We fit out packing halls for a group of food plants, where people still carry empty pallets by hand and stack goods onto them. We need one standard palletizing robot cell that feeds itself with empty pallets.

1. Volume is 40 cells a year. The maker is a machine works with its own foundry. Tooling must pay back at that number, and pieces near 2 m are too long for its milling machine.
2. Pallets are nestable plastic, 1,200 × 1,000 × 145 mm, and each adds 48 mm to a stack. Their nine legs stand at 465 × 435 mm, on feet of 160 × 72 mm. They weigh about 7 kg clean; allow 14 kg with dirt and ice.
3. Fork trucks bring the stacks. At least 18 empties must be ready for use while the next stack is set down. An empty must reach either loading place within 45 s of the call.
4. Two pallets stand in line for loading. Each weighs up to 800 kg when full and leaves onto our conveyor, 380 mm above the floor.
5. The robot carries 180 kg, gripper included, and keeps it level. Over the centre of either pallet, the gripper's mounting face must travel from 1.0 to 2.4 m above the floor. Gripper and load stay within 1,000 × 1,000 mm.
6. We will add lanes later. Over the same heights, the robot must reach 2.9 m from its axis in any free direction.
7. Single empties must also go to a side station 1,490 mm from the line's centre, within 10 mm, for the robot to collect.
8. Floor equipment must fit 8.5 × 4 m, under 4.7 m clear height, and weigh at most 5.5 t. Floors are up to 10 mm out of level. Halls run at 5 to 40 °C.
9. Supplies are 400 V three-phase and 6 bar air. We provide the cabinet, fence and gripper. The gripper mounts to ISO 9409-1-160-6-M10 and needs air and six signals.

The designer's answer:

**What the brief loads**

The robot's worst case is 180 kg at full stretch. The conveyors' worst case is 800 kg on nine small feet, or 872 N a foot. The empties are light, but they have to be separated from a nest.

**Getting one pallet out of a nest**

1. *A suction gantry takes pallets from the top.*
   - A destacker working from below would hold up 19 pallets (137 kg) on fingers in the 34 mm gap between decks.
   - The robot could fetch every empty itself, but the goods would wait meanwhile.
2. *Eight Ø90 cups stand in two rows, 220 mm either side of centre.* The flat deck lies there, between the open tops of the legs. At 0.4 bar vacuum they hold 8 × 254 N = 2.0 kN, against 137 N for a 14 kg pallet.
3. *Rack and pinion lift the mast.* The gearmotor gives 200 N m / 0.06 m = 3.3 kN. Mast and pallet weigh about 135 kg, or 1.3 kN.

**Carrying nine small feet**

4. *Chains run under the rows of legs.* Rollers would need a pitch near 50 mm to keep three under each 160 mm foot.
5. *Only the two loading places have a third, middle chain.* Its 45 × 20 mm rail runs 232 mm past the screw in its last tie. One foot there gives 202 N m, or about 100 MPa even with the full countersink width removed. Pulling a full pallet takes 800 × 9.81 × 0.25 × 0.049 = 96 N m, of 250 N m.
6. *A third bearing stands beside the drive sprocket.* Without it, the drive chain's pull at full motor torque would alone bend the Ø35 shaft to about 250 MPa at a keyway.
7. *The side station is served by a rail car.* A fixed cross conveyor would need a lift under the pallet and a second set of chains. The transfer conveyor rides on the car instead. Rollers guide it on one rail, 0.5 mm off the head. Those on the other rail stand 5 mm off, so the gauge is free.

**An arm that stays level without a motor to tilt the wrist**

8. *Four driven axes and two parallelograms.* A six-axis arm would carry tilting drives at its far end. Here a curved link keeps the elbow frame level, and a rod keeps the wrist level.
9. *The rod's horns lean 55° from upright.* Low layers on the first pallet need the forearm 90° down. An upright horn would then line up with the rod and lose control of the wrist. The leaning horn keeps at least 154 mm of lever from 15° up to 110° down. The curved link's pivots are set 475 mm back and 245 mm up for the same reason.
10. *Links of 1,200 and 1,550 mm on a 1,250 mm pedestal.* Offsets of 255 mm at shoulder and wrist bring the reach to 3,260 mm. On the floor, the forearm would have to rise about 18° to put the flange at 2.4 m; its limit is 15°.
11. *Iron castings up to the lower arm, aluminium castings beyond.* Every kilogram at the elbow costs up to 12 N m at the shoulder. The curved link is aluminium too.

**Torque, axis by axis**

| Axis | Needed | Available |
|---|---|---|
| Shoulder | about 6.0 kN m held level, without the spring (estimate) | 38 N m × 203.5 × 0.85 = 6.6 kN m |
| Elbow | 240 kg × 9.81 × 1.55 m = 3.65, plus about 0.5 for the forearm | 4.9 kN m |
| Waist | about 3,300 kg m² to turn (estimate) | 7.8 kN m peak: 120°/s in about 0.9 s |
| Flange | 30 kg m² for a 1 m square load | 570 N m: 280°/s in about 0.3 s |

12. *A gas spring pushes on the curved link.* With the arm level it gives about 22 kN on a 163 mm lever, or 3.6 kN m. That leaves the shoulder motor torque for acceleration.
13. *The waist servo stands beside the axis, so the cables can rise through a hollow reducer.* An idler gear bridges the 285 mm between them. Without it, the same pinion would need a centre gear 498 mm across instead of 270, and the servo would need about 4,900 rpm. It allows 3,500.
14. *The waist's hard stop slides.* A fixed block would take its own width out of the full turn. The dog pushes a slider along a groove, which allows ±180° of working range.
15. *The pedestal is anchored.* The stretched arm tips it with about 12 kN m, while its own weight holds only about 10. Ballast would use up the mass limit. Doubled for an emergency stop and taken on one diagonal, the load is 24 / 0.86 / 4 = 7 kN on each M16 anchor. The rods are bonded 144 mm deep; whether your floor holds them depends on its concrete and thickness, which I need from you.

**Cables and hoses**

The arm's trunk lies in a half loop in the base, so that over a metre shares the waist's twist. It then follows the links in clamps. Air and six signals end at an outlet on the wrist, so the gripper's own hose must follow the flange's turn. The model lets the flange run ±2,700°, so the controller needs a limit that suits this hose. Energy chains serve the gantry and the car.

**Making 40 a year**

- Arm castings: sand cast, since patterns cost far less than dies. Paired pivot seats are honed in line.
- Forearm: 1.8 m long, so it is machined on the router, then honed.
- Frames: sawn tube and cut plate, welded.
- Gantry rails: they lie on flat bars that are milled after welding. The frame is moved along the mill from one bar to the next.
- Pins and spacers: turned, and ground where they fit.
- Waist gears: hobbed and hardened; a gear cutter grinds the flanks.
- Bought: servos, reducers, gearmotors, bearings, guides, chains, gas spring, cups and sensors.

**Assembly and service**

1. Weld the pedestal, face its top, and anchor it.
2. Bolt on the base with its reducer and cable tube, then fit the sliding stop.
3. Add turntable, gears, column and waist servo; fill with oil to the sight glass.
4. Hang the lower arm with its reducer; add the shoulder servo.
5. Pin on elbow frame, curved link and gas spring.
6. Fit elbow drive, forearm and wrist. Press the rod onto the wrist's pin, swing it down into the elbow frame and pin it. Lay the harness.
7. Set up conveyors, track and car, then portals, truss, carriage and mast.

The shoulder, elbow and flange servos come out with their input gears; the waist servo leaves its pinion behind once a set screw is loosened. The brakes leave with the servos, so shoulder and elbow first need locks that hold the arm against its weight and the gas spring. These are missing so far: where they grip, and how they bear the torques in the table above, has to be worked out. The reducers' gear rooms have grease plugs, and the waist's oil has a drain. Jack screws take up 20 mm at the conveyor idlers. Gauge holes set the encoders' zero.

**Check against the brief**

| Need | Verdict |
|---|---|
| 40 a year, maker's limits | No dies, and the 1.8 m forearm keeps off the mill. Payback isn't shown: the cost of patterns and core boxes for ten castings has to be set against 40 cells a year |
| 18 empties ready | Met: 20, with a separate loading conveyor |
| 14 kg pallets | Met for lifting force; the cups' grip on dirty or iced decks is to be tested. Nothing yet holds down the next pallet if it sticks, and the cups could lift both: the magazine needs a catch for it |
| Empty within 45 s | Met on paper with a clear way: 13 s gantry, 15 s chains to the farther place, about 8 s for ramps and suction; to be tested. A car at the side station must come back first, which adds at least 4 s, as it creeps over the last 194 mm. The farther place can be fed only while the nearer one is clear, and otherwise misses the 45 s: may the part-loaded pallet then move on, so that the empty takes the nearer place? |
| 800 kg pallets | Met by calculation: middle rail about 100 MPa of S235's 235, drive 96 N m of 250; to be tested |
| 380 mm height | Met: 382 mm, adjustable |
| 180 kg | Met for holding torque: with the spring, the shoulder needs 6.0 − 3.6 = 2.4 of 6.6 kN m, and the elbow 4.2 of 4.9; the waist bearing's tilting load is to be confirmed with its supplier, and the strength and fatigue of castings and pins are still to be calculated |
| Load kept level | Met by the linkage; accuracy to be tested |
| Flange 1.0 to 2.4 m over both pallets | Met: forearm 90° down of 110°, lower arm 12° back of 46° |
| 2.9 m at those heights | Met: lower arm 92° forward of 95° |
| Side station within 10 mm | Met on paper across the line: the car is released only within 3 mm, and its guides leave the pallet 4 mm a side, and 1.2 mm more at 5 °C, where 1 m of HDPE has shrunk by 15 K × 0.16 mm = 2.4 mm. So a pallet can lie 3 + 4 + 1.2 = 8.2 mm off; with 5 mm at the car and 8 mm at the guides it would be 14 mm. The 1.8 mm left must cover the setting of the switches and half your pallets' width tolerance: how large is that? Along the line only the gantry places the pallet, and its error is to be measured. Whether the car halts so closely without creeping past the 45 s, and whether the gantry still sets pallets down between the guides, is to be tested |
| 8.5 × 4 m floor | Met: 7.3 × 3.3 m |
| 4.7 m clear height | Met: about 4.2 m with the wrist at its highest |
| 5.5 t | Met: 4.56 t estimated |
| Floor 10 mm out | Met for the conveyors, which adjust by ±15 mm; pedestal, gantry and track can't, so each cell needs a set of steel shims, for up to 10 mm under each foot. The shims aren't in the model yet; the anchors there are already 10 mm longer to suit |
| 5 to 40 °C | Chain strips have room for 35 K; the rest to be tested |
| Supplies, gripper mount, air and signals | Met: 400 V motors, six M10 on a 160 mm circle, an 8 mm air hose and six signals at the wrist |

**Trade-offs and open points**

- The gantry's portal overlaps the first pallet's edge by 16 mm in plan, from 1,820 mm up. A 1,000 mm load lowered over the centre clears it by 84 mm. Goods for that edge must move in sideways below the beam, and higher layers must stay inside it. This is open until you tell me whether goods above 1,820 mm reach that edge; if they do, the portal must move more than 16 mm toward the magazine. While the gantry serves the car, its top energy chain also reaches about 400 mm over this pallet, from 2,428 mm up, and the controller must keep the arm clear of it.
- Peak waist torque puts 7.8 / 0.308 = 25 kN on the stop. A crash at full speed would ruin dog and slider. The stop may need new parts after that, but it must halt the arm, and this is missed so far: dog, slider and dampers have to be worked out for ½ × 3,300 × 2.09² = 7.2 kJ plus the motor's push, and a longer stroke twists the cables further. The model below doesn't have such a stop, the arm's locks, the magazine's catch, the shims, the light curtains or the watch over the loading conveyor yet, and they hold up its release.
- Chains, rack and arm run open and rely on your fence. It stands open where fork trucks and full pallets pass: light curtains behind the loading conveyor and at the outlet must let pallets through but stop the drives for a person, and the loading conveyor, left outside for the trucks, must halt while anyone can reach its chains. Both needs are missed so far: where the curtains stand, how they tell a pallet from a person, and what watches the loading conveyor have to be worked out together with your fence.

design.py (build123d, millimetres) builds the pieces and their assembly, and ends with product, the parts list, where each made piece names the folder of its shop programs. Part 1 of 6:

FILE: design.py
"""Palletizing cell: a four-axis arm on a pedestal, a suction gantry, four chain conveyors and a transfer car.

The line runs along x on y = 0; the arm's first axis stands on x = 0.
"""
import math
from bisect import bisect
from collections import defaultdict, namedtuple
from contextlib import contextmanager
from functools import cache
from itertools import accumulate

from build123d import *


# ---------------------------------------------------------------- sizes of the arm
# Heights count from the underside of the base, y from the plane of the forearm.
ROBOT_Y, PEDESTAL_HEIGHT = 1500, 1250
SHOULDER = (-255, 760)
LOWER_ARM, ELBOW_RISE, FOREARM = 1200, 260, 1550
WRIST_OUT, WRIST_DROP = 255, 245
LEAN, DROOP = 17.4, 15.4
LINK_OFFSET = (475, 245)  # from the lower arm's pivots to the curved link's
HORN_LENGTH, HORN_ANGLE = 450, 145
LINK_Y = 180  # plane of lower arm, curved link, elbow frame and rod
STOCK, DRAFT = 4, 2  # on machined faces of castings; degrees
LEAD_IN, PILOT_PLAY = 0.8, 0.12  # chamfer of seats and pilots; play of the large, milled pilots

BASE_FOOT, BASE_CEILING, BASE_DECK, BASE_RIM = 38, 172, 215, 265
TUBE_COLLAR = 160  # the waist reducer's carrier lies over it
BASE_BOLTS = [(sx * a, sy * b) for sx in (-1, 1) for sy in (-1, 1) for a, b in ((340, 240), (240, 340))]
BOX_FACE, BOX_MIDDLE = 460, 120  # connector box at the rear of the base
LID_BOLTS = [(y, z) for y in (-112, 0, 112) for z in (-80, 80)]
CASE_SEAT, GEAR_FLOOR, TABLE_TOP, COLUMN_DECK, WAIST_MOTOR_SEAT = 300, 340, 432, 468, 600
MODULE, GEAR_WIDTH, BACKLASH = 3, 30, 0.2
WAIST_TEETH, IDLER_TEETH, CENTRE_TEETH, LIFT_TEETH = 24, 38, 90, 40
GEAR_LEVEL, OIL_LEVEL, PINION_SCREW_LEVEL, WAIST_MOTOR_ANGLE = 362, 372, 536, 280
TABLE_BOLT_CIRCLE, TABLE_BOLT_ANGLES = 596, (8, 78, 102, 126, 150, 174, 232, 246, 313)
BRACKET_SEAT, BRACKET_BOLTS = 474, [(0, 108), (100, 108), (200, 108), (-10, 228), (50, 224)]
CHEEK_NEAR, CHEEK_FLOOR, CHEEK_FAR, MOTOR_PLATE = -150, -88, -40, 25
STOP_RADIUS, STOP_LUG, BUFFER_TIPS, BUFFER = 236, (16, 46), (61, 230), 40
SPRING_FOOT, SPRING_TOP, SPRING_BOSS, SPRING_SEAT, SPRING_EYE = (146, 858), (502, -145), 152, 60, 44
FORK, FORK_GAP, LUG, LUG_SHOULDER = 100, 48, 45, 15  # half widths at the four large pivots
LUG_BORE = 72  # between their bearings
ROD_FORK, ROD_GAP, ROD_EYE, ROD_NECK = 55, 27, 20, 110
WRIST_HORN = (-150, -66)  # its two faces
FOREARM_SEAT, FOREARM_FLOOR, COVER_SEAT, COVER_FROM = -55, -20, 40, -165
COVER_BOLTS, COVER_BOLT_SEAT = [(10, 146), (-78, -100)], 54
ELBOW_SEAT, ELBOW_MOTOR_SEAT, WRIST_SEAT = 55, -85, -145

# Cycloidal reducers: case flange, pilot, output face, length; the flange's two faces counted from the
# output face; (circle, count, thread) of the case's and the carrier's screws; bore; ratio
Reducer = namedtuple("Reducer", "flange pilot face length front back case_bolts carrier_bolts bore ratio")
WAIST_RV = Reducer(440, 360, 310, 125, 47, 85, (404, 16, 12), (250, 12, 16), 150, 35.61)
SHOULDER_RV = Reducer(390, 330, 280, 160, 70, 110, (362, 16, 12), (210, 12, 16), 60, 203.52)
ELBOW_RV = Reducer(325, 270, 230, 130, 30, 70, (300, 16, 12), (180, 12, 16), 60, 159)
FLANGE_RV = Reducer(222, 180, 160, 100, 24, 62, (203, 8, 8), (76, 6, 12), 40, 81)
# Servos: flange, pilot, bolt circle, screw, shaft, its length, key width, body length, encoder across and high.
Servo = namedtuple("Servo", "flange pilot circle screw shaft reach key length encoder cap")
MAIN_SERVO = Servo(180, 114.3, 200, 12, 35, 79, 10, 178, 86, 52)
WRIST_SERVO = Servo(130, 110, 145, 8, 22, 55, 6, 104, 84, 44)
SERVO_EAR = 18

# Skins: (along, from, to across, half thickness) or (along, from, to across, far, near side, fullness).
LOWER_ARM_ROWS = [(-20, -190, 192, 98), (70, -176, 218, 98), (160, -112, 232, 96), (230, -62, 228, 94), (300, -35, 221, 91),
                  (400, -4, 210, 87), (520, 5, 195, 82), (700, 0, 170, 76), (850, -12, 145, 72), (1000, -35, 120, 86),
                  (1100, -57, 102, 94), (1210, -73, 73, 94)]
LINK_ROWS = [(-122, -108, 104, 94), (10, -130, 118, 94), (90, -180, 86, 88), (170, -214, 38, 68), (260, -219, 3, 58),
             (400, -214, -16, 56), (600, -200, -15, 56), (840, -163, 5, 58), (1000, -128, 30, 82), (1100, -104, 52, 94),
             (1210, -73, 73, 94)]
FOREARM_ROWS = [(-1558, -66, 66, -41, 41, 5), (-1400, -46, 97, -42, 42, 4.5), (-1200, -24, 122, -48, 50, 4),
                (-1000, -13, 147, -50, 55, 4), (-700, -10, 185, -50, 62, 4), (-450, -14, 210, -50, 68, 4),
                (-300, -30, 226, -50, 74, (3.6, 4)), (-200, -68, 234, -50, 84, (3.2, 4)), (-120, -130, 234, -50, 96, (2.9, 4)),
                (-50, -165, 222, -50, 104, (2.7, 4)), (30, -176, 195, -50, 102, (2.6, 4)), (100, -171, 143, -48, 88, (2.6, 4)),
                (150, -156, 70, -42, 68, (2.6, 3.5)), (174, -136, 0, -32, 48, (2.5, 3)), (184, -100, -52, -12, 16, (2.3, 2.3))]
CHEEK_ROWS = [(455, -304, 256, -226, -64), (530, -326, 246, -206, -64), (600, -356, 216, -184, -64), (700, -396, 138, -160, -64),
              (780, -400, 52, -148, -64), (850, -380, -50, -140, -66), (908, -326, -170, -128, -72)]

# ---------------------------------------------------------------- sizes of the line
# Each conveyor is measured from its drive shaft.
SECTIONS = {"loading": -4304, "magazine": -2871, "transfer": -1382, "stacking": 53, "outfeed": 1489}
SHAFT_Z, SHAFT_D, CHAIN_Y, DRIVE_CHAIN_Y = 325, 35, 455, -320
CHAIN_PITCH, SPROCKET_TEETH, CHAIN_WIDTH, CHAIN_HEIGHT = 19.05, 16, 22, 16  # ISO 606 12B-1
IDLER_X = -68 * CHAIN_PITCH  # with a new chain; the take-up moves it out as the chain wears
# Only these two carry loaded pallets, and have a third chain under the middle row of legs
LOADED = ("stacking", "outfeed")
SPROCKET_R = round(CHAIN_PITCH / 2 / math.sin(math.pi / SPROCKET_TEETH))
DECK_Z = SHAFT_Z + SPROCKET_R + CHAIN_HEIGHT / 2
FRAME_Y, BEAM_WIDTH, BEAM_HEIGHT, BEAM_UNDER = 530, 50, 100, 256
BEAM_Y, BEAM_Z = FRAME_Y - BEAM_WIDTH / 2, BEAM_UNDER + BEAM_HEIGHT / 2
LEG_XS, TIE_XS, BRACKET_XS, TAKE_UP_XS, STRIP_XS = (-1173, -70), (-1100, -300), (-1055, -173), (-1246, -1184), range(-1190, 0, 360)
TIE_Z, RAIL_Z, STRETCHER_Z, STRETCHER_YS, GUIDE_Z, BRACKET_Z = 311, 346, 91, (-375, 175), 504, 322
GEARMOTOR_X, TRAY_Z, GEARMOTOR_AXIS, TRAVEL_SHAFT, OVERHANG = -429, 23, 144, 25, 30
FOOT_XS, FOOT_ZS, TAKE_UP = (-88, 88), (20, 110), 20  # slots tension each chain by two links
GEARMOTOR_FEET = [(x, z) for x in FOOT_XS for z in FOOT_ZS]
GUARD_BOLTS = (-440, -310, -180)
STUB_LENGTH, IDLER_WIDTH = 66, 18
PALLET, PALLET_DECK, PALLET_NEST, PALLET_LEGS = (1200, 1000, 145), 14, 48, (465, 435)
STACKS = {"loading": (-4900, 4), "magazine": (-3482, 20), "transfer": (-2072, 1), "stacking": (-547, 1), "outfeed": (889, 1)}
LOADING_POSTS, LOADING_Y, LOADING_TOP, LOADING_PLATES, LOADING_EYE = (-5642, -4240), 616, 485, (-5392, -4492), -295

TRUCK_XS, AXLE_Y, AXLE_Z, AXLE_D, WHEEL_D = (-2474, -1530), 600, 190, 50, 160
TRUCK_END, TRUCK_CHEEK, TRUCK_UNDER, CAR_TRAVEL, CAR_STATION = 700, 45, 122, (-40, 1530), 1490
CAR_BEAM_YS, CAR_BEAM_Z, CAR_MOTOR_X, CAR_DRIVE_X = (-225, 290), 136, -457, -2289
TRACK_TOP, TRACK_ENDS, SLEEPER_YS = AXLE_Z - WHEEL_D / 2, (-870, 2360), (-760, 745, 2250)

# ---------------------------------------------------------------- sizes of the gantry
POST_XS, POST_Y, POST, GANTRY_HEIGHT, PORTAL_ZS = (-4282, -1206), 800, 150, 2425, (1895, 2345)
CHORD, CHORD_YS, CHORD_ZS, STRUT_PITCH = 80, (-644, -184), (1862, 2382), 710
TRUSS_X = sum(POST_XS) / 2
TRUSS_HALF = (POST_XS[1] - POST_XS[0] - POST) / 2 - 20
TRUSS_BOLT_YS = (-542, -286)
MAST_X, TRAVEL, LIFT = STACKS["magazine"][0], (-20, 1500), (-1100, 5)
TRAVEL_WHEELS, TRAVEL_CHAIN_Y, TRAVEL_CHAIN_Z = (-3982, -1601), -255, 2056
GUIDE_HEIGHT, BLOCK_LENGTH, BLOCK_BOLTS = 36, 84, [(a, b) for a in (-22.5, 22.5) for b in (-28.5, 28.5)]  # size 25 profile rail
RAIL_WIDTH, RAIL_PITCH, PAD, PAD_STOCK, BLOCK_SEAT = 23, 60, 12, 15, 1  # rails lie on milled pads, blocks in milled seats
CARRIAGE_FRONT, CARRIAGE_BACK, CARRIAGE_HALF, CARRIAGE_ZS, TOW_ARM = -97, -77, 250, (1812, 2422), 10
TRAVEL_BLOCK_X, LIFT_RAIL_X, LIFT_BLOCK_ZS, LIFT_STOP = 190, 178, (1962, 2280), (-118, 2120)
GANTRY_BUFFER, STRIKER = 40, 10
MAST_FOOT, MAST_TOP, MAST_FRONT, UPRIGHT_X = 1736, 3468, -30, 150
LIFT_PINION, RACK_TEETH, RACK_BELOW = (38, 2227), 144, 12
CUP_XS, CUP_Y, CUP_Z, SUCTION_BAR_Z = (-420, -140, 140, 420), 220, 1588, 1704
PEDESTAL_LEG, PEDESTAL_PITCH, PEDESTAL_TOP = 160, 610, 29  # the top is faced from 30 mm plate after welding


# ---------------------------------------------------------------- geometry
def polar(radius, angle, about=(0, 0)):
    return about[0] + radius * math.cos(math.radians(angle)), about[1] + radius * math.sin(math.radians(angle))


def plus(a, b):
    return tuple(p + q for p, q in zip(a, b))


def minus(a, b):
    return tuple(p - q for p, q in zip(a, b))


def bearing_of(a, b):
    """Degrees from +x of the line from a to b."""
    return math.degrees(math.atan2(b[1] - a[1], b[0] - a[0]))


def ring(circle, count, about=(0, 0), first=None):
    """Evenly spaced holes; they straddle +x unless the first angle is given."""
    return [polar(circle / 2, (180 / count if first is None else first) + 360 * k / count, about) for k in range(count)]


def grid(xs, ys):
    return [(x, y) for x in xs for y in ys]


def both(size, about=0):
    return about - size, about + size


def oblong(x0, x1, y0, y1, radius=0):
    return [(x0, y0, radius), (x1, y0, radius), (x1, y1, radius), (x0, y1, radius)]


def profile(corners, plane=Plane.XY):
    """A face from corners (u, v) or (u, v, radius)."""
    points, ends, edges = [Vector(c[0], c[1]) for c in corners], [], []
    for k, (corner, p) in enumerate(zip(corners, points)):
        radius = corner[2] if len(corner) > 2 else 0
        back, ahead = (points[k - 1] - p).normalized(), (points[(k + 1) % len(points)] - p).normalized()
        half = math.radians(back.get_angle(ahead)) / 2
        run = radius / math.tan(half)
        crown = p + (back + ahead).normalized() * (radius / math.sin(half) - radius) if radius else None
        ends.append((p + back * run, crown, p + ahead * run))
    for (start, crown, end), following in zip(ends, ends[1:] + ends[:1]):
        if crown is not None:
            edges.append(Edge.make_three_point_arc(start, crown, end))
        if (following[0] - end).length > 1e-6:
            edges.append(Edge.make_line(end, following[0]))
    face = Face(Wire(edges))
    return plane * (face if face.normal_at().Z > 0 else -face)


# Features: each adds to, or with mode=CUT takes from, the part that is being built.
CUT = Mode.SUBTRACT


def block(x0, x1, y0, y1, z0, z1, mode=Mode.ADD):
    with Locations((x0, y0, z0)):
        Box(x1 - x0, y1 - y0, z1 - z0, align=Align.MIN, mode=mode)


def barrel(d, z0, z1, spots=((0, 0),), plane=Plane.XY, mode=Mode.ADD):
    with Locations(*[plane.location * Pos(u, v, z0) for u, v in spots]):
        Cylinder(d / 2, z1 - z0, align=(Align.CENTER, Align.CENTER, Align.MIN), mode=mode)


def plate(corners, z0, z1, plane=Plane.XY, mode=Mode.ADD):
    extrude(profile(corners, plane.offset(z0)), z1 - z0, dir=plane.z_dir, mode=mode)


def turned(corners, at=Location(), mode=Mode.ADD):
    """A body of revolution about z from corners (radius, z)."""
    add(at * Solid.revolve(profile(corners, Plane.XZ), 360, Axis.Z), mode=mode)


def drafted(corners, z0, z1, edge=0, plane=Plane.XY):
    """A cast prism, largest at z0, its far edge rounded."""
    face = profile(corners)
    prism = Solid.extrude_taper(face, Vector(0, 0, abs(z1 - z0)), DRAFT)
    if edge:
        prism = prism.fillet(edge, prism.faces().sort_by(Axis.Z)[-1].edges())
    return plane.location * Pos(0, 0, z0) * (prism if z1 > z0 else prism.mirror(Plane.XY))


def slab(corners, z0, z1, edge=0):
    """A cast prism that is drafted both ways from the parting on z = 0."""
    return drafted(corners, 0, z0, edge).fuse(drafted(corners, 0, z1, edge))


def boss(d, z0, z1, at=(0, 0), edge=3):
    """A round cast boss, drafted away from z = 0."""
    lean = math.tan(math.radians(DRAFT))
    root = min(abs(z0), abs(z1)) if z0 * z1 > 0 else 0
    rim = [(d / 2 - (abs(z) - root) * lean, z, edge * (abs(z) > root)) for z in sorted({z0, z1, *[0] * (z0 * z1 < 0)})]
    return Pos(*at) * Rot(0, 0, 77) * Solid.revolve(profile([(0, z0), *rim, (0, z1)], Plane.XZ), 360, Axis.Z)


def section(x, y0, y1, z0, z1, n, mid, slope):
    """A full, rounded outline across x: n is 2 for an ellipse and 6 nearly square, above and below mid."""
    y, half, edges = (y0 + y1) / 2, (y1 - y0) / 2, []
    for high, power in zip((z1 - mid, z0 - mid), n):
        lean = min(slope * abs(high), 0.6 * half)
        turns = [k * math.pi / 400 for k in range(401)]
        rise = [abs(math.sin(t)) ** (2 / power) if 0 < k < 400 else 0 for k, t in enumerate(turns)]
        fine = [Vector(x, y + (half - lean * r) * math.copysign(abs(math.cos(t)) ** (2 / power), math.cos(t)), mid + high * r)
                for t, r in zip(turns, rise)]
        run = [0, *accumulate((b - a).length for a, b in zip(fine, fine[1:]))]
        spots = [(bisect(run, s := run[-1] * k / 12) - 1, s) for k in range(1, 12)]
        points = [fine[0], *(fine[i] + (fine[i + 1] - fine[i]) * ((s - run[i]) / (run[i + 1] - run[i])) for i, s in spots), fine[-1]]
        ways = [Vector(0, -lean, way * high).normalized() * (run[-1] / 12) for way in (1, -1)]
        edges.append(Edge.make_spline(points, ways, parameters=list(range(13)), scale=False))
    return Wire(edges)


def even(rows, count):
    """Rows at even steps, on curves that pass through the given ones and never overshoot them."""
    steps = [math.hypot(b[0] - a[0], max(abs(v - u) for u, v in zip(a[1:5], b[1:5]))) for a, b in zip(rows, rows[1:])]
    rates = [[(v - u) / h for u, v in zip(a, b)] for a, b, h in zip(rows, rows[1:], steps)]
    slopes = [rates[0], *([2 * p * q / (p + q) if p * q > 0 else 0 for p, q in zip(a, b)] for a, b in zip(rates, rates[1:])), rates[-1]]
    out = []
    for i in range(count):
        s, k = i * sum(steps) / (count - 1), 0
        while k < len(steps) - 1 and s > steps[k]:
            s, k = s - steps[k], k + 1
        t, h = s / steps[k], steps[k]
        out.append([(1 + 2 * t) * (1 - t) ** 2 * a + t * (1 - t) ** 2 * h * p + t * t * (3 - 2 * t) * b + t * t * (t - 1) * h * q
                    for a, b, p, q in zip(rows[k], rows[k + 1], slopes[k], slopes[k + 1])])
    return out


def skin(rows, wall=0, span=None, count=30, at=Plane.XY):
    """A smooth solid along x through rows, widest on z = 0; with wall and span, the room inside that stretch."""
    rows = [(*r[:3], -r[3], r[3], 6, 6) if len(r) == 4 else (*r[:5], *(r[5] if isinstance(r[5], tuple) else (r[5], r[5])))
            for r in rows]
    if span:
        rows = [r for r in even(rows, 200) if span[0] <= r[0] <= span[1]]
    rows = [(x, y0 + wall, y1 - wall, z0 + wall, z1 - wall, (above, below), 0) for x, y0, y1, z0, z1, above, below in even(rows, count)]
    near = [(rows[max(k - 1, 0)], rows[min(k + 1, count - 1)]) for k in range(count)]
    steep = [min(math.hypot(1, max(abs(b[1] - a[1]), abs(b[2] - a[2])) / (b[0] - a[0])), 4) for a, b in near]
    return Solid.make_loft([at * section(*r, math.tan(math.radians(DRAFT)) * s) for r, s in zip(rows, steep)])


def teeth(count):
    """The face of an involute spur gear, a tooth on +x."""
    pitch, pressure = MODULE * count / 2, math.radians(20)
    base, root, tip = pitch * math.cos(pressure), pitch - 1.25 * MODULE, pitch + MODULE

    def flank(radius):
        angle = math.acos(min(base / radius, 1))
        return math.degrees((math.pi * MODULE / 2 - BACKLASH) / (2 * pitch) + math.tan(pressure) - pressure - math.tan(angle) + angle)

    foot = base if base > root + 1 else root  # inside the base circle a flank runs on straight
    radii, edges = (foot, (foot + tip) / 2, tip), []
    for k in range(count):
        a, step = 360 * k / count, 360 / count
        up, down = [polar(r, a - flank(r)) for r in radii], [polar(r, a + flank(r)) for r in reversed(radii)]
        gap = (polar(root, a + flank(root)), polar(root, a + step / 2), polar(root, a + step - flank(root)))
        edges += [Edge.make_three_point_arc(*p) for p in (up, (up[-1], polar(tip, a), down[0]), down, gap)]
        if foot > root:
            edges += [Edge.make_line(polar(root, a - flank(root)), up[0]), Edge.make_line(down[-1], gap[0])]
    return Face(Wire(edges))


def meshed(turn, count, toward, mate):
    """The turn of a gear with mate teeth that lies toward this angle from one with count teeth, which stands at turn."""
    return toward + 180 + 180 / mate - (turn - toward) * count / mate


# ---------------------------------------------------------------- machined features
# A cut enters from a side of the piece at a level on that axis; its spots are given on the two other axes.
Cut = namedtuple("Cut", "kind name side level spots d depth more")
SIDES = {"+X": (1, 0, 0), "-X": (-1, 0, 0), "+Y": (0, 1, 0), "-Y": (0, -1, 0), "+Z": (0, 0, 1), "-Z": (0, 0, -1)}
# M14, M18 and M22 are the fine threads of sockets, switches and oil fittings.
PITCH = {3: 0.5, 4: 0.7, 5: 0.8, 6: 1, 8: 1.25, 10: 1.5, 12: 1.75, 14: 1, 16: 2, 18: 1, 20: 2.5, 22: 1.5}
CLEAR = {3: 3.4, 4: 4.5, 5: 5.5, 6: 6.6, 8: 9, 10: 11, 12: 13.5, 16: 17.5, 20: 22}
SUNK = {d: 2.24 * d + 2 for d in (5, 6, 12)}  # countersinks that put a head 1 mm under the face
CUTS = {}  # piece: its cuts, for the model and for the machines


def faced(name, side, level, area, above=STOCK + 1):
    """Everything above level is milled away over area (u0, u1, v0, v1)."""
    return Cut("face", name, side, level, [], 0, 0, {"area": area, "above": above})


def seat(name, side, level, spots, d, depth=0, cored=0, fit=False, above=STOCK + 1, **more):
    """A round pocket, or with no depth a spot face; a fit has a lead-in and a finish pass."""
    return Cut("seat", name, side, level, spots, d, depth, {"cored": cored, "fit": fit, "lead": fit, "above": above, **more})


def slot(name, side, level, spots, width, depth, above=0):
    """A round-ended groove between each pair of spots."""
    return Cut("slot", name, side, level, spots, width, depth, {"above": above})


def drilled(name, side, level, spots, d, depth, blind=False, reamed=False, sunk=0, **more):
    return Cut("drill", name, side, level, spots, d, depth, {"blind": blind, "reamed": reamed, "sunk": sunk, **more})


def tapped(name, side, level, spots, d, depth, blind=True):
    return Cut("tap", name, side, level, spots, d, depth, {"blind": blind})


def dowel_holes(side, level, spots, d, depth, blind=True, name="dowels"):
    return drilled(name, side, level, spots, d, depth, blind, reamed=True)


def grease_ports(side, level, spots, wall):
    """Plugged holes into a gear room, through which its grease is changed"""
    return [drilled("grease ways", side, level, spots, 10 - PITCH[10], wall), tapped("grease plugs", side, level, spots, 10, 14, False)]


def spot_on(cut, spot, down=0):
    """Where a spot of a cut lies in the piece, so far under its level."""
    point = list(spot)
    point.insert("XYZ".index(cut.side[1]), cut.level)
    return Vector(point) - Vector(SIDES[cut.side]) * down


def cutters(cut):
    """The solids that a cut takes away."""
    r, depth, more, out = cut.d / 2, cut.depth, cut.more, Vector(SIDES[cut.side])
    if cut.kind == "face":
        corners = [spot_on(cut, c[:2]) for c in oblong(*more["area"])]
        return [Solid.extrude(Face(Wire.make_polygon(corners)), out * (more["above"] + 3))]
    if cut.kind == "slot":
        ends = [spot_on(cut, s, depth) for s in cut.spots]
        floors = [profile(oblong(-r, (b - a).length + r, -r, r, r), Plane(a, b - a, out)) for a, b in zip(ends[::2], ends[1::2])]
        return [Solid.extrude(floor, out * (depth + more["above"])) for floor in floors]
    if cut.kind == "spigot":
        shape = oblong(r, more["outer"] / 2, -depth, more.get("above", 0))
    elif cut.kind == "seat":
        mouth = [(r + LEAD_IN, 0), (r, -LEAD_IN)] if more["lead"] else [(r, more["above"])]
        shape = [(0, mouth[0][1]), *mouth, (r, -depth), (0, -depth)]
    elif cut.kind == "line":
        half = [(0, 0), (r + LEAD_IN, 0), (r, -LEAD_IN)]
        if "shoulder" in more:
            half += [(r, -more["cheek"]), (more["shoulder"] / 2, -more["cheek"])]
        shape = [*half, *((radius, -depth - z) for radius, z in reversed(half))]
    elif cut.kind == "tap" and more["blind"]:
        core, deeper = r - PITCH[cut.d] / 2, depth + 3 * PITCH[cut.d]
        shape = [(0, 0), (r, 0), (r, -depth), (core, -depth), (core, -deeper), (0, -deeper - 0.6 * core)]
    else:
        mouth = [(more["sunk"] / 2, 0), (r, r - more["sunk"] / 2)] if more.get("sunk") else [(r, 0)]
        shape = [(0, 0), *mouth, (r, -depth), (0, -depth - 0.6 * r * more["blind"])]
    tool = Solid.revolve(profile(shape, Plane.XZ), 360, Axis.Z)
    return [Plane(spot_on(cut, s), z_dir=out).location * tool for s in cut.spots]


def machine(piece):
    for cut in CUTS.get(piece, []):
        add(cutters(cut), mode=CUT)


def threads_of(piece):
    return [{"male": False, "d": c.d, "pitch": PITCH[c.d], "from": tuple(spot_on(c, s)), "to": tuple(spot_on(c, s, c.depth))}
            for c in CUTS.get(piece, []) if c.kind == "tap" for s in c.spots]


# ---------------------------------------------------------------- the list of pieces
PIECES, MAKERS = {}, {}
STEEL, SHEET, SHAFT, ALLOY = "mild steel S235", "steel DC01", "steel C45", "alloy steel 42CrMo4"
IRON, ALUMINIUM = "ductile iron", "aluminium 6061-T6"
CAST_ALUMINIUM = "aluminium A356"  # the foundry ages it to T6; that step is not listed


def made(name, material, finish):
    """Enters a piece that the shop makes; a finish like #c0281e is a paint."""
    def enter(maker):
        folder = maker.__name__.removeprefix("make_")
        PIECES[name] = {"folder": folder, "material": material, "finish": finish + " paint" * (len(finish) == 7 and finish[0] == "#")}
        if threads_of(folder):
            PIECES[name]["threads"] = threads_of(folder)
        MAKERS[name] = maker
        return maker
    return enter


def bought(name, sold_as, finish, grams, *sizes, material="steel", **more):
    """Enters a bought piece, modelled by its function with these sizes."""
    def enter(maker):
        PIECES[name] = {"bought": sold_as, "finish": finish, "material": material, "grams": grams, **more}
        MAKERS[name] = lambda: maker(*sizes)
        return maker
    return enter


def stud(d, start, end, pitch=None):
    return {"male": True, "d": d, "pitch": pitch or PITCH[d], "from": start, "to": end}


# ---------------------------------------------------------------- pieces from bar, plate and round stock
# A bar lies along x, w wide in y and h high in z. A plate lies on z = 0; its holes are (x, y, d), and each of its
# folds (y, degrees) runs along x with an inside radius of one thickness. Turned outlines run from the top down.
Bar = namedtuple("Bar", "w h wall start end")
Blank = namedtuple("Blank", "thickness outline holes openings folds", defaults=((), (), ()))
BARS, BLANKS, ROUNDS = {}, {}, {}
K_FACTOR = 0.38
WELD_BUSHES = {6: 10, 8: 13, 10: 16, 12: 20}  # thread: outside diameter; each is 1.5 d long


def holes(spots, d):
    return [(*spot, d) for spot in spots]


def corner_radius(wall):
    """The outside radius of a hollow section; thick ones are hot finished."""
    return wall * (2 if wall <= 5 else 1.5)


def through_wall(name, sides, half, spots, d, wall):
    """Threads in the walls of a tube; a wall thinner than the screw takes a weld bush."""
    levels = [(side, half * sum(SIDES[side])) for side in sides]
    if wall >= d:
        return [tapped(name, *level, spots, d, wall, False) for level in levels]
    return [drilled(name, *level, spots, WELD_BUSHES[d], 1.5 * d, bush=d) for level in levels]


def sawn(piece):
    w, h, wall, start, end = BARS[piece]
    with BuildPart() as part:
        with BuildSketch(Plane.YZ.offset(start)):
            if wall:
                RectangleRounded(w, h, corner_radius(wall))
                RectangleRounded(w - 2 * wall, h - 2 * wall, corner_radius(wall) - wall, mode=CUT)
            elif h:
                Rectangle(w, h)
            else:
                Circle(w / 2)
        extrude(amount=end - start)
        machine(piece)
    return part.part


def flat(piece):
    blank = BLANKS[piece]
    with BuildSketch() as sketch:
        add(profile(blank.outline))
        for x, y, d in blank.holes:
            with Locations((x, y)):
                Circle(d / 2, mode=CUT)
        for corners in blank.openings:
            add(profile(corners), mode=CUT)
    return sketch.sketch.face()


def bend_allowance(thickness, angle):
    return math.radians(abs(angle)) * thickness * (1 + K_FACTOR)


def cut_out(piece):
    """A plate as it is cut, folded and drilled."""
    t, face = BLANKS[piece].thickness, flat(piece)
    box, place = face.bounding_box(), Location()
    start = box.min.Y
    with BuildPart() as part:
        for y, angle in (*BLANKS[piece].folds, (box.max.Y, 0)):
            leaf = (face & profile(oblong(box.min.X, box.max.X, start, y))).face()
            add(place * Solid.extrude(leaf, (0, 0, t)))
            if angle:
                edge, centre = leaf.edges().sort_by(Axis.Y)[-1].bounding_box(), (0, y, 2 * t if angle > 0 else -t)
                across = profile(oblong(edge.min.X, edge.max.X, 0, t), Plane.XZ.offset(-y))
                add(place * Solid.revolve(across, abs(angle), Axis(centre, (math.copysign(1, angle), 0, 0))))
                start = y + bend_allowance(t, angle)
                place = place * Pos(centre) * Rot(angle, 0, 0) * Pos(0, -start, -centre[2])
        machine(piece)
    return part.part


def stepped(*steps, inside=False):
    """The outline of diameters (d, top, bottom), with a lead-in on every edge that stands out."""
    c, out = -LEAD_IN if inside else LEAD_IN, []
    for k, (d, top, bottom) in enumerate(steps):
        above, below = (not 0 <= i < len(steps) or (d - steps[i][0]) * c > 0 for i in (k - 1, k + 1))
        out += [(d / 2 - c, top), (d / 2, top - LEAD_IN)] if above and d else [(d / 2, top)]
        out += [(d / 2, bottom + LEAD_IN), (d / 2 - c, bottom)] if below and d else [(d / 2, bottom)] * (d > 0)
    return out


def lathed(piece):
    outside, inside = ROUNDS[piece]
    axis = [(0, outside[-1][1])] * (not inside or inside[-1][0] == 0) + [(0, outside[0][1])] * (not inside)
    with BuildPart() as part:
        turned([*outside, *axis, *reversed(inside)])
        machine(piece)
    return part.part


TIGHT, SLIP = 0.03, 0.03  # interference of a key in its shaft; play of a keyed hub
KEYS = {22: (6, 3.5, 2.8), 25: (8, 4, 3.3), 35: (10, 5, 3.3), 50: (14, 5.5, 3.8)}  # DIN 6885: width, depth in shaft and hub


def keyed_bore(d, z0, z1):
    width, _, depth = KEYS[round(d)]
    barrel(d, z0, z1, mode=CUT)
    block(0, round(d) / 2 + depth, -width / 2, width / 2, z0, z1, CUT)


def keyed_shaft(d, z0, z1, key_from, key_to):
    width, _, depth = KEYS[d]
    barrel(d - SLIP, z0, key_to)
    barrel(d, key_to, z1)
    block(0, d / 2 + depth - 0.3, -width / 2, width / 2, key_from, key_to)


def make_screw(d, length, standard):
    """Its origin is under the head; that of a countersunk or set screw is on top."""
    head = {3: 5.5, 4: 7, 5: 8.5, 6: 10, 8: 13, 10: 16}.get(d, 1.5 * d)
    shank = [(0, -length), (d / 2 - 0.6, -length), (d / 2, 0.6 - length)]
    top, key = d * (standard == "ISO4762"), {"ISO4762": 0.8, "ISO10642": 2 / 3, "ISO4026": 0.5}[standard] * d
    with BuildPart() as part:
        if top:
            turned([*shank, (d / 2, 0), (head / 2, 0), (head / 2, 0.9 * d), (0.44 * head, d), (0, d)])
        elif standard == "ISO10642":
            turned([*shank, (d / 2, -0.62 * d), (1.12 * d, 0), (0, 0)])
        else:
            turned([*shank, (d / 2, 0), (0, 0)])
        with BuildSketch(Plane.XY.offset(top)):
            RegularPolygon(key / 2, 6, major_radius=False)
        extrude(amount=-0.55 * d if top else -0.35 * d, mode=CUT)
    return part.part


def make_ring(outer, inner, width, race=0):
    """A bearing's balls are drawn as a ridge on the inner ring (race 1) that runs in a groove of the outer (race -1)."""
    with BuildPart() as part:
        barrel(outer, 0, width)
        if race > 0:
            barrel(outer + 6, 4, width - 4)
        if race < 0:
            barrel(inner + 6, 3.98, width - 3.98, mode=CUT)
        barrel(inner, 0, width, mode=CUT)
    return part.part


def make_nut(d, flats, height):
    with BuildPart() as part:
        with BuildSketch():
            RegularPolygon(flats / 2, 6, major_radius=False)
            Circle(d / 2, mode=CUT)
        extrude(amount=height)
    return part.part


def make_dowel(d, length):
    with BuildPart() as part:
        barrel(d, 0, length)
        chamfer(part.edges().filter_by(GeomType.CIRCLE), d / 10)
    return part.part


DIAMOND_LAND, DIAMOND_PLAY, DIAMOND_FLANK = 2, 0.04, 30  # width of a land, play of the head, degrees


def make_diamond_pin(d, length):
    """Its lower half is a dowel's. Its head bears on two lands that face along y, and leaves its hole free along x."""
    r, head, lead, slope = d / 2, (d - DIAMOND_PLAY) / 2, d / 10, math.tan(math.radians(DIAMOND_FLANK))
    tip = math.sqrt(head ** 2 - DIAMOND_LAND ** 2 / 4) + DIAMOND_LAND / 2 / slope
    with BuildPart() as part:
        turned([(0, 0), (r - lead, 0), (r, lead), (r, length / 2), (head, length / 2), (head, length - lead), (head - lead, length),
                (0, length)])
        with BuildSketch(Plane.XY.offset(length / 2)):
            Circle(d)
            Polygon((tip * slope, 0), (0, tip), (-tip * slope, 0), (0, -tip), mode=CUT)
        extrude(amount=length / 2, mode=CUT)
    return part.part


def nuts(spots, d, start, end, pitch=None):
    return [{**stud(d, (*s, start), (*s, end), pitch), "male": False} for s in spots]


LOCK_NUTS, WASHER = {6: (10, 3.2), 8: (13, 4)}, 4  # across flats, height; thickness of the washers over slots
for thread, bore, outer in ((8, 8.4, 21), (10, 10.5, 25)):
    bought(f"Heavy washer M{thread}", f"heavy washer DIN 7349 {bore} x {outer} x {WASHER}", "zinc steel", outer / 2, outer, bore,
           WASHER)(make_ring)
for thread, outer in WELD_BUSHES.items():
    bought(f"Weld bush M{thread}", f"round weld nut M{thread}, {outer} x {1.5 * thread:g}", "steel", round(outer ** 3 / 250), outer,
           thread, 1.5 * thread, material=STEEL, threads=nuts([(0, 0)], thread, 0, 1.5 * thread))(make_ring)


# ---------------------------------------------------------------- castings of the arm
# cast_<piece> gives the outer body and the rooms that cores leave in it.
CENTRE = [(0, 0)]
HORN = polar(HORN_LENGTH, HORN_ANGLE)
WAIST_IDLER = polar(MODULE * (CENTRE_TEETH + IDLER_TEETH) / 2, WAIST_MOTOR_ANGLE)
WAIST_MOTOR = polar(MODULE * (IDLER_TEETH + WAIST_TEETH) / 2, WAIST_MOTOR_ANGLE, WAIST_IDLER)
IDLER_PAD, IDLER_PIN_BOLTS, WAVE_ROOM = TABLE_TOP - 5, ring(64, 4), 3
# Spur gears and reducer share one bath of VG 150 gear oil, in which the teeth dip by a third of their width. It is filled through
# the breather's hole up to the middle of the sight glass, and drained from the sump under the reducer
BREATHER, SIGHT_GLASS_FACE, DRAIN = (200, 20), 328, (68, 0)
TABLE_BOLTS = [polar(TABLE_BOLT_CIRCLE / 2, angle) for angle in TABLE_BOLT_ANGLES]
LINK_FOOT = plus(SHOULDER, LINK_OFFSET)
FRAME_PIVOTS = [(0, -ELBOW_RISE), plus((0, -ELBOW_RISE), LINK_OFFSET)]
HUB_SEAT = LINK_Y - CHEEK_FAR - SHOULDER_RV.back
ACROSS = Plane.XZ  # sketches in x and z; its levels count toward -y
# Seats of the harness clamps: (spot, level) on the far side of each link
ARM_CLAMPS, ARM_CLAMP_SEAT = [(250, 110), (1030, 45)], -102
FRAME_CLAMPS, FRAME_CLAMP_SEAT = [(250, -20)], -60
FOREARM_CLAMPS, FOREARM_CLAMP_SEAT = [(-370, 100), (-1290, 40)], -55
COLUMN_CLAMPS, BASE_CLAMP, CHEEK_WINDOW = [(-88, 72), (-112, 262)], (60, 240), (10, 750)
EARTH_BAR, EARTH_BAR_BOLTS = (170, -170), grid(both(44), [0])  # under the ceiling of the base
TRUNK_CLAMP, TRUNK_CLAMP_SEAT, PLATE_CIRCLE = (0, 600), 32, 274
WAIST_DOG, DOG_SEAT, DOG_SHANK, COLUMN_RIM = (308, 0), 294, 50, 331
DOG_EAR = oblong(270, 340, -42, 42, 20)
# The waist's hard stop trails: from 174 degrees on, the dog pushes a slider along a groove in the base, and at 183 the slider meets a pad.
# Its foot covers the limit switch up to 181.5 degrees either way; further on the stop circuit opens, and stays open until the slider is
# pushed back by hand. Groove
SLIDER_X, SLIDER_TRAVEL, SLIDER_FOOT, SLIDER_POST = -WAIST_DOG[0], 48, (80, 40, 20), (30, 28, 60)
STOP_DECK, STOP_GROOVE, STOP_PAD = 224, (41, 20.5), 40
STOP_PADS = grid([SLIDER_X], both(SLIDER_TRAVEL + (SLIDER_FOOT[0] + STOP_PAD) / 2))
KEEPER_BOLTS = grid(both(29), (-105, -35, 35, 105))
LIMIT_SWITCH, LIMIT_SWITCH_SEAT = (SLIDER_X + 7, 0), 156
BASE_SHOULDER, POINTER_X, POINTER_BOLTS = 188, 316, grid(both(9), [0])
# Dowels set the base on its pedestal, the servo over the pinion's bearing, the parallelogram's fixed side and the flange's zero.
# In the last three joints the first hole takes a diamond pin
BASE_DOWELS, BRACKET_DOWELS, FLANGE_DOWEL = [(-300, -300), (300, 300)], [(-10, 166), (215, 166)], (-60, 0)
TABLE_DOWELS = [polar(TABLE_BOLT_CIRCLE / 2, angle) for angle in both(41, WAIST_MOTOR_ANGLE)]
PIN_BOLTS, MASTERING_RADIUS = ring(80, 4), 57  # in and beside the head of a pivot pin
POST_FOOT, POST_LEAN, LIFTING_PAD = (175, 160), -16.5, (SHOULDER[0], -88, 936)


def finish_casting(piece, casting):
    outer, rooms = casting
    with BuildPart() as part:
        add(outer)
        for room in rooms:
            add(room, mode=CUT)
        machine(piece)
    return part.part


def fork_cuts(spots, half=FORK, gap=FORK_GAP, bore=60, face=146):
    large = half == FORK
    return [seat("fork cheek", "+Z", half, spots, face), seat("fork cheek", "-Z", -half, spots, face),
            Cut("line", "pin bore", "+Z", half, spots, bore, 2 * half, {"cheek": half - gap + 3, "cored": 44 * large}),
            *[tapped("pin screws", "-Z", -half, [plus(spot, s) for spot in spots for s in PIN_BOLTS], 8, 18)] * large]


def lug_cuts(spots):
    """Seats of two tapered roller bearings 32010 X and their seals, on either side of a shoulder that the cups bear on."""
    return [seat("lug face", "+Z", LUG, spots, 140, cored=60), seat("lug face", "-Z", -LUG, spots, 140, cored=60),
            Cut("line", "bearing seats 80 R7", "+Z", LUG, spots, 79.95, 2 * LUG,
                {"cheek": LUG - LUG_SHOULDER, "cored": 60, "shoulder": LUG_BORE})]


def lug_core(spot):
    return boss(66, -80, 80, spot, 0)


def fork_core(spot):
    return boss(54, -140, 140, spot, 0)


def faced_in_bands(name, level, xs, ys, side="-Z", above=STOCK + 1):
    return [faced(f"{band} of {name}", side, level, (*xs, ys[k] - 2, ys[k + 1] + 2), above)
            for k, band in ((1, "middle"), (0, "near side"), (2, "far side"))]


def servo_cuts(servo, side, level, at, cored=0):
    return [seat("servo pilot", side, level, [at], servo.pilot + PILOT_PLAY / 2, 8, cored=cored, fit=True),
            tapped("servo screws", side, level, ring(servo.circle, 4, at), servo.screw, 2 * servo.screw)]


def clamp_cuts(spots, level, side="-Z"):
    return [seat("clamp pads", side, level, spots, 56), tapped("clamp screws", side, level, spots, 8, 12)]


def mastering_hole(side, level, spot, depth=10, blind=True):
    """A gauge enters one such hole on each side of an axis to zero its encoder again: waist and flange as drawn, the lower arm upright
    and the forearm level"""
    return dowel_holes(side, level, [spot], 8, depth, blind, "mastering hole")


def buffer_seat(tip, way):
    """The face that a shoulder buffer stands on: its z points along the stop lug's circle, turning this way."""
    heading = tip + 90 * way
    x, z = polar(-BUFFER, heading, polar(STOP_RADIUS, tip, SHOULDER))
    dx, dz = polar(1, heading)
    return Plane((x, -72, z), x_dir=(0, 1, 0), z_dir=(dx, 0, dz))


BUFFER_SEATS = [buffer_seat(tip, way) for tip, way in zip(BUFFER_TIPS, (1, -1))]

CUTS["base"] = [
    *faced_in_bands("underside", 0, (-390, 475), (-390, -190, 190, 390)),
    seat("screw seat", "-Z", BASE_CEILING, CENTRE, 290, cored=80),
    drilled("carrier screws", "-Z", BASE_CEILING, ring(*WAIST_RV.carrier_bolts[:2]), CLEAR[16], BASE_DECK - BASE_CEILING + 10),
    *clamp_cuts([BASE_CLAMP], BASE_CEILING),
    seat("earth pad", "-Z", BASE_CEILING, [EARTH_BAR], 108),
    tapped("earth screws", "-Z", BASE_CEILING, [plus(EARTH_BAR, s) for s in EARTH_BAR_BOLTS], 5, 12),
    seat("rim", "+Z", BASE_RIM, CENTRE, 544, cored=460),
    seat("deck", "+Z", BASE_DECK + 5, CENTRE, 350, cored=80),
    seat("carrier pilot", "+Z", BASE_DECK + 5, CENTRE, WAIST_RV.face + PILOT_PLAY, 5, cored=80, fit=True),
    seat("cable tube seat", "+Z", BASE_DECK, CENTRE, TUBE_COLLAR, 12, cored=80, fit=True),
    seat("foot seats", "+Z", BASE_FOOT - 2, BASE_BOLTS, 40),
    drilled("foot bolts", "-Z", 0, BASE_BOLTS, CLEAR[20], BASE_FOOT),
    dowel_holes("-Z", 0, BASE_DOWELS, 16, BASE_FOOT, False),
    faced("stop deck", "+Z", STOP_DECK, (SLIDER_X - 43, SLIDER_X + 37, -146, 146)),
    slot("stop groove", "+Z", STOP_DECK, STOP_PADS, *STOP_GROOVE),
    tapped("keeper screws", "+Z", STOP_DECK, [plus(s, (SLIDER_X, 0)) for s in KEEPER_BOLTS], 8, 24),
    faced("box face", "+X", BOX_FACE, (-140, 140, -5, 225), 7),
    tapped("lid screws", "+X", BOX_FACE, [plus(s, (0, BOX_MIDDLE)) for s in LID_BOLTS], 6, 12),
    tapped("limit switch", "-Z", LIMIT_SWITCH_SEAT, [LIMIT_SWITCH], 18, STOP_DECK - STOP_GROOVE[1] - LIMIT_SWITCH_SEAT, False),
    tapped("oil drain", "-Z", BASE_CEILING, [DRAIN], 14, BASE_DECK - 12 - BASE_CEILING, False),
    tapped("pointer screws", "+Z", BASE_SHOULDER, [(POINTER_X, y) for y, _ in POINTER_BOLTS], 5, 10),
    mastering_hole("+Y", 267, (0, BASE_RIM - 12))]


@cache
def cast_base():
    with BuildPart() as outer:
        turned([(0, -STOCK), (376, -STOCK), (372, 60, 14), (358, 80), (342, BASE_SHOULDER, 8), (272, BASE_SHOULDER, 4), (271, 212),
                (268, 214), (266, BASE_RIM + STOCK), (238, BASE_RIM + STOCK), (234, 205, 6), (176, 205, 6), (172, BASE_DECK + 5 + STOCK),
                (0, BASE_DECK + 5 + STOCK)])
        for side in (-1, 1):  # flats on both flanks
            plate([(side * 334, -10), (side * 400, -10), (side * 400, 200), (side * 310, 200)], -200, 200, Plane.YZ, CUT)
        for turn in range(4):
            add(Rot(0, 0, 90 * turn) * drafted([(172, 172), (385, 172, 40), (385, 290, 60), (290, 385, 60), (172, 385, 40)], -STOCK,
                                               BASE_FOOT, 5))
        add(drafted(oblong(250, 400, -132, 132, 20), -STOCK, 180, 14))
        add(drafted(oblong(352, BOX_FACE + 20, -138, 138, 14), -STOCK, 222, 5))
        plate([(BOX_FACE + 5.9, -10), (500, -10), (500, 230), (BOX_FACE + 1.4, 230)], -150, 150, ACROSS, CUT)
        add(boss(66, 215, 240, (408, 0)))
        add(drafted(oblong(SLIDER_X - 45, -244, -150, 150, 34), 20, STOP_DECK + STOCK))
        add([drafted(oblong(-304, -246, *both(28, y), 8), 120, STOP_DECK - 2, 3) for y in both(140)])
    with BuildPart() as room:
        turned([(0, -50), (350, -50), (352, -STOCK), (322, 166, 20), (152, 180), (143, BASE_CEILING - STOCK),
                (48, BASE_CEILING - STOCK, 25), (45, 270), (0, 270)])
        for radius, spot, level in ((22, BASE_CLAMP, BASE_CEILING - STOCK), (51, EARTH_BAR, BASE_CEILING - STOCK),
                                    (24, LIMIT_SWITCH, LIMIT_SWITCH_SEAT)):
            turned([(0, level), (radius, level), (radius + 4, 190), (0, 190)], Pos(*spot), CUT)
        for side in (-1, 1):
            plate([(side * 308, -60), (side * 400, -60), (side * 400, 200), (side * 288, 200), (side * 310, -STOCK)], -220, 220,
                  Plane.YZ, CUT)
        plate(oblong(-85, 85, 22, 162, 15), 250, 400, Plane.YZ)
        plate(oblong(-98, 98, *both(70, BOX_MIDDLE), 10), 378, 490, Plane.YZ)
    return outer.part, [room.part]


@made("Base", IRON, "#2c7d12")
def make_base():
    return finish_casting("base", cast_base())

CUTS["turntable"] = [
    faced("skirt", "-Z", BASE_RIM + 2, (-275, 275, -275, 275)),
    seat("case seat", "-Z", CASE_SEAT, CENTRE, WAIST_RV.flange + 6, cored=340),
    seat("case pilot", "-Z", CASE_SEAT, CENTRE, WAIST_RV.pilot + PILOT_PLAY, GEAR_FLOOR - CASE_SEAT + STOCK + 1, cored=340, fit=True),
    seat("dog seat", "-Z", DOG_SEAT, [WAIST_DOG], 56), seat("dog shank 30 H7", "-Z", DOG_SEAT, [WAIST_DOG], 30, DOG_SHANK + 2, fit=True),
    faced("top", "+Z", TABLE_TOP, (-400, 400, -445, 340)),
    seat("column pilot", "+Z", TABLE_TOP, CENTRE, 550 + 3 * PILOT_PLAY, 8, cored=520, fit=True),  # wide: the two pins locate the column
    seat("screw seat", "+Z", GEAR_FLOOR, CENTRE, 432, cored=350),
    drilled("case screws", "+Z", GEAR_FLOOR, ring(*WAIST_RV.case_bolts[:2]), CLEAR[12], GEAR_FLOOR - CASE_SEAT),
    seat("pinion floor", "+Z", GEAR_FLOOR, [WAIST_MOTOR], 80),
    seat("pinion bearing 52 G7", "+Z", GEAR_FLOOR, [WAIST_MOTOR], 52.02, 15 + WAVE_ROOM, fit=True),
    tapped("column screws", "+Z", TABLE_TOP, TABLE_BOLTS, 16, 30), dowel_holes("+Z", TABLE_TOP, TABLE_DOWELS, 12, 18),
    drilled("oil way", "+Y", SIGHT_GLASS_FACE, [(0, OIL_LEVEL)], 22 - PITCH[22], 68),
    tapped("sight glass", "+Y", SIGHT_GLASS_FACE, [(0, OIL_LEVEL)], 22, 14, False), mastering_hole("+Y", 268, (0, BASE_RIM + 14))]


@cache
def cast_turntable():
    top, floor = TABLE_TOP + STOCK, GEAR_FLOOR + STOCK
    with BuildPart() as outer:
        turned([(0, BASE_RIM + 2 - STOCK), (266, BASE_RIM + 2 - STOCK), (268, 292), (296, 292, 4), (322, 406), (329, 406), (331, top),
                (0, top)])
        turned([(0, 296), (84, 296, 6), (96, 312), (100, 360), (138, 364, 8), (154, 378, 8), (158, top), (0, top)], Pos(*WAIST_MOTOR))
        turned([(0, DOG_SEAT - STOCK), (24, DOG_SEAT - STOCK), (29, top), (0, top)], Pos(*WAIST_DOG))
        add(drafted(DOG_EAR, top, 300))
        add(drafted(oblong(-26, 26, 280, SIGHT_GLASS_FACE + 1.5, 6), top, OIL_LEVEL - 24))
    with BuildPart() as room:
        turned([(0, 230), (226, 230), (228, CASE_SEAT - STOCK), (175, CASE_SEAT - STOCK), (175, floor), (262, floor, 10), (270, top),
                (268, top + 40), (0, top + 40)])
        turned([(0, floor), (72, floor, 6), (76, top), (74, top + 40), (0, top + 40)], Pos(*WAIST_MOTOR))
    return outer.part, [room.part]


@made("Turntable", IRON, "#d9a469")
def make_turntable():
    return finish_casting("turntable", cast_turntable())


CUTS["column"] = [
    seat("pilot face", "-Z", TABLE_TOP - 5, CENTRE, 552, cored=500),
    seat("idler pad", "-Z", IDLER_PAD, [WAIST_IDLER], 104), seat("idler pin 40 H7", "-Z", IDLER_PAD, [WAIST_IDLER], 40, 14, fit=True),
    tapped("idler screws", "-Z", IDLER_PAD, [plus(WAIST_IDLER, s) for s in IDLER_PIN_BOLTS], 8, 20),
    faced("joint face under the servo", "-Z", TABLE_TOP, (-100, 200, -420, -295), 10),
    Cut("spigot", "joint face and pilot", "-Z", TABLE_TOP - 5, CENTRE, 550, 5, {"outer": 700, "above": STOCK + 1}),
    seat("servo seat", "+Z", WAIST_MOTOR_SEAT, [WAIST_MOTOR], 256, cored=96),
    *servo_cuts(MAIN_SERVO, "+Z", WAIST_MOTOR_SEAT, WAIST_MOTOR, 96),
    seat("lifting pad", "+Z", LIFTING_PAD[2], [LIFTING_PAD[:2]], 48),
    seat("seal seat 100 x 120", "-Z", TABLE_TOP + 6, CENTRE, 120, 14, cored=96, above=2),
    seat("tube bore", "-Z", TABLE_TOP + 20, CENTRE, 104, BRACKET_SEAT - TABLE_TOP - 20 + STOCK + 1, cored=90, above=0),
    seat("screw seats", "+Z", COLUMN_DECK - 2, TABLE_BOLTS, 30),
    dowel_holes("+Z", COLUMN_DECK, TABLE_DOWELS, 12, COLUMN_DECK - TABLE_TOP, False, "table dowels"),
    drilled("table screws", "-Z", TABLE_TOP, TABLE_BOLTS, CLEAR[16], COLUMN_DECK - TABLE_TOP),
    faced("bracket seat", "+Z", BRACKET_SEAT, (-140, 260, 75, 290)), dowel_holes("+Z", BRACKET_SEAT, BRACKET_DOWELS, 12, 18),
    seat("bracket screw seats", "-Z", TABLE_TOP + 8, BRACKET_BOLTS, 30, above=3),
    drilled("bracket screws", "-Z", TABLE_TOP + 8, BRACKET_BOLTS, CLEAR[16], BRACKET_SEAT + STOCK - TABLE_TOP - 8),
    *clamp_cuts(COLUMN_CLAMPS, BRACKET_SEAT, "+Z"),
    seat("breather seat", "+Z", COLUMN_DECK - 2, [BREATHER], 38),
    tapped("breather", "+Z", COLUMN_DECK - 2, [BREATHER], 22, COLUMN_DECK - TABLE_TOP - 8, False),
    # A key reaches the pinion's set screw through this port.
    *grease_ports("-Y", WAIST_MOTOR[1] - 129.2, [(WAIST_MOTOR[0], PINION_SCREW_LEVEL)], 36),
    seat("plate seat", "-Y", CHEEK_NEAR, [SHOULDER], 330, cored=225),
    seat("plate pilot", "-Y", CHEEK_NEAR, [SHOULDER], 246 + PILOT_PLAY, CHEEK_FLOOR - CHEEK_NEAR, cored=60, fit=True, cast_d=234),
    tapped("plate screws", "-Y", CHEEK_NEAR, ring(PLATE_CIRCLE, 6, SHOULDER), 10, 20),
    drilled("carrier screws", "-Y", CHEEK_FLOOR, ring(*SHOULDER_RV.carrier_bolts[:2], SHOULDER), CLEAR[16],
            CHEEK_FAR - CHEEK_FLOOR + 10),
    seat("cheek face", "+Y", CHEEK_FAR + 5, [SHOULDER], 330, cored=60),
    seat("carrier pilot", "+Y", CHEEK_FAR + 5, [SHOULDER], SHOULDER_RV.face + PILOT_PLAY, 5, cored=60, fit=True)]
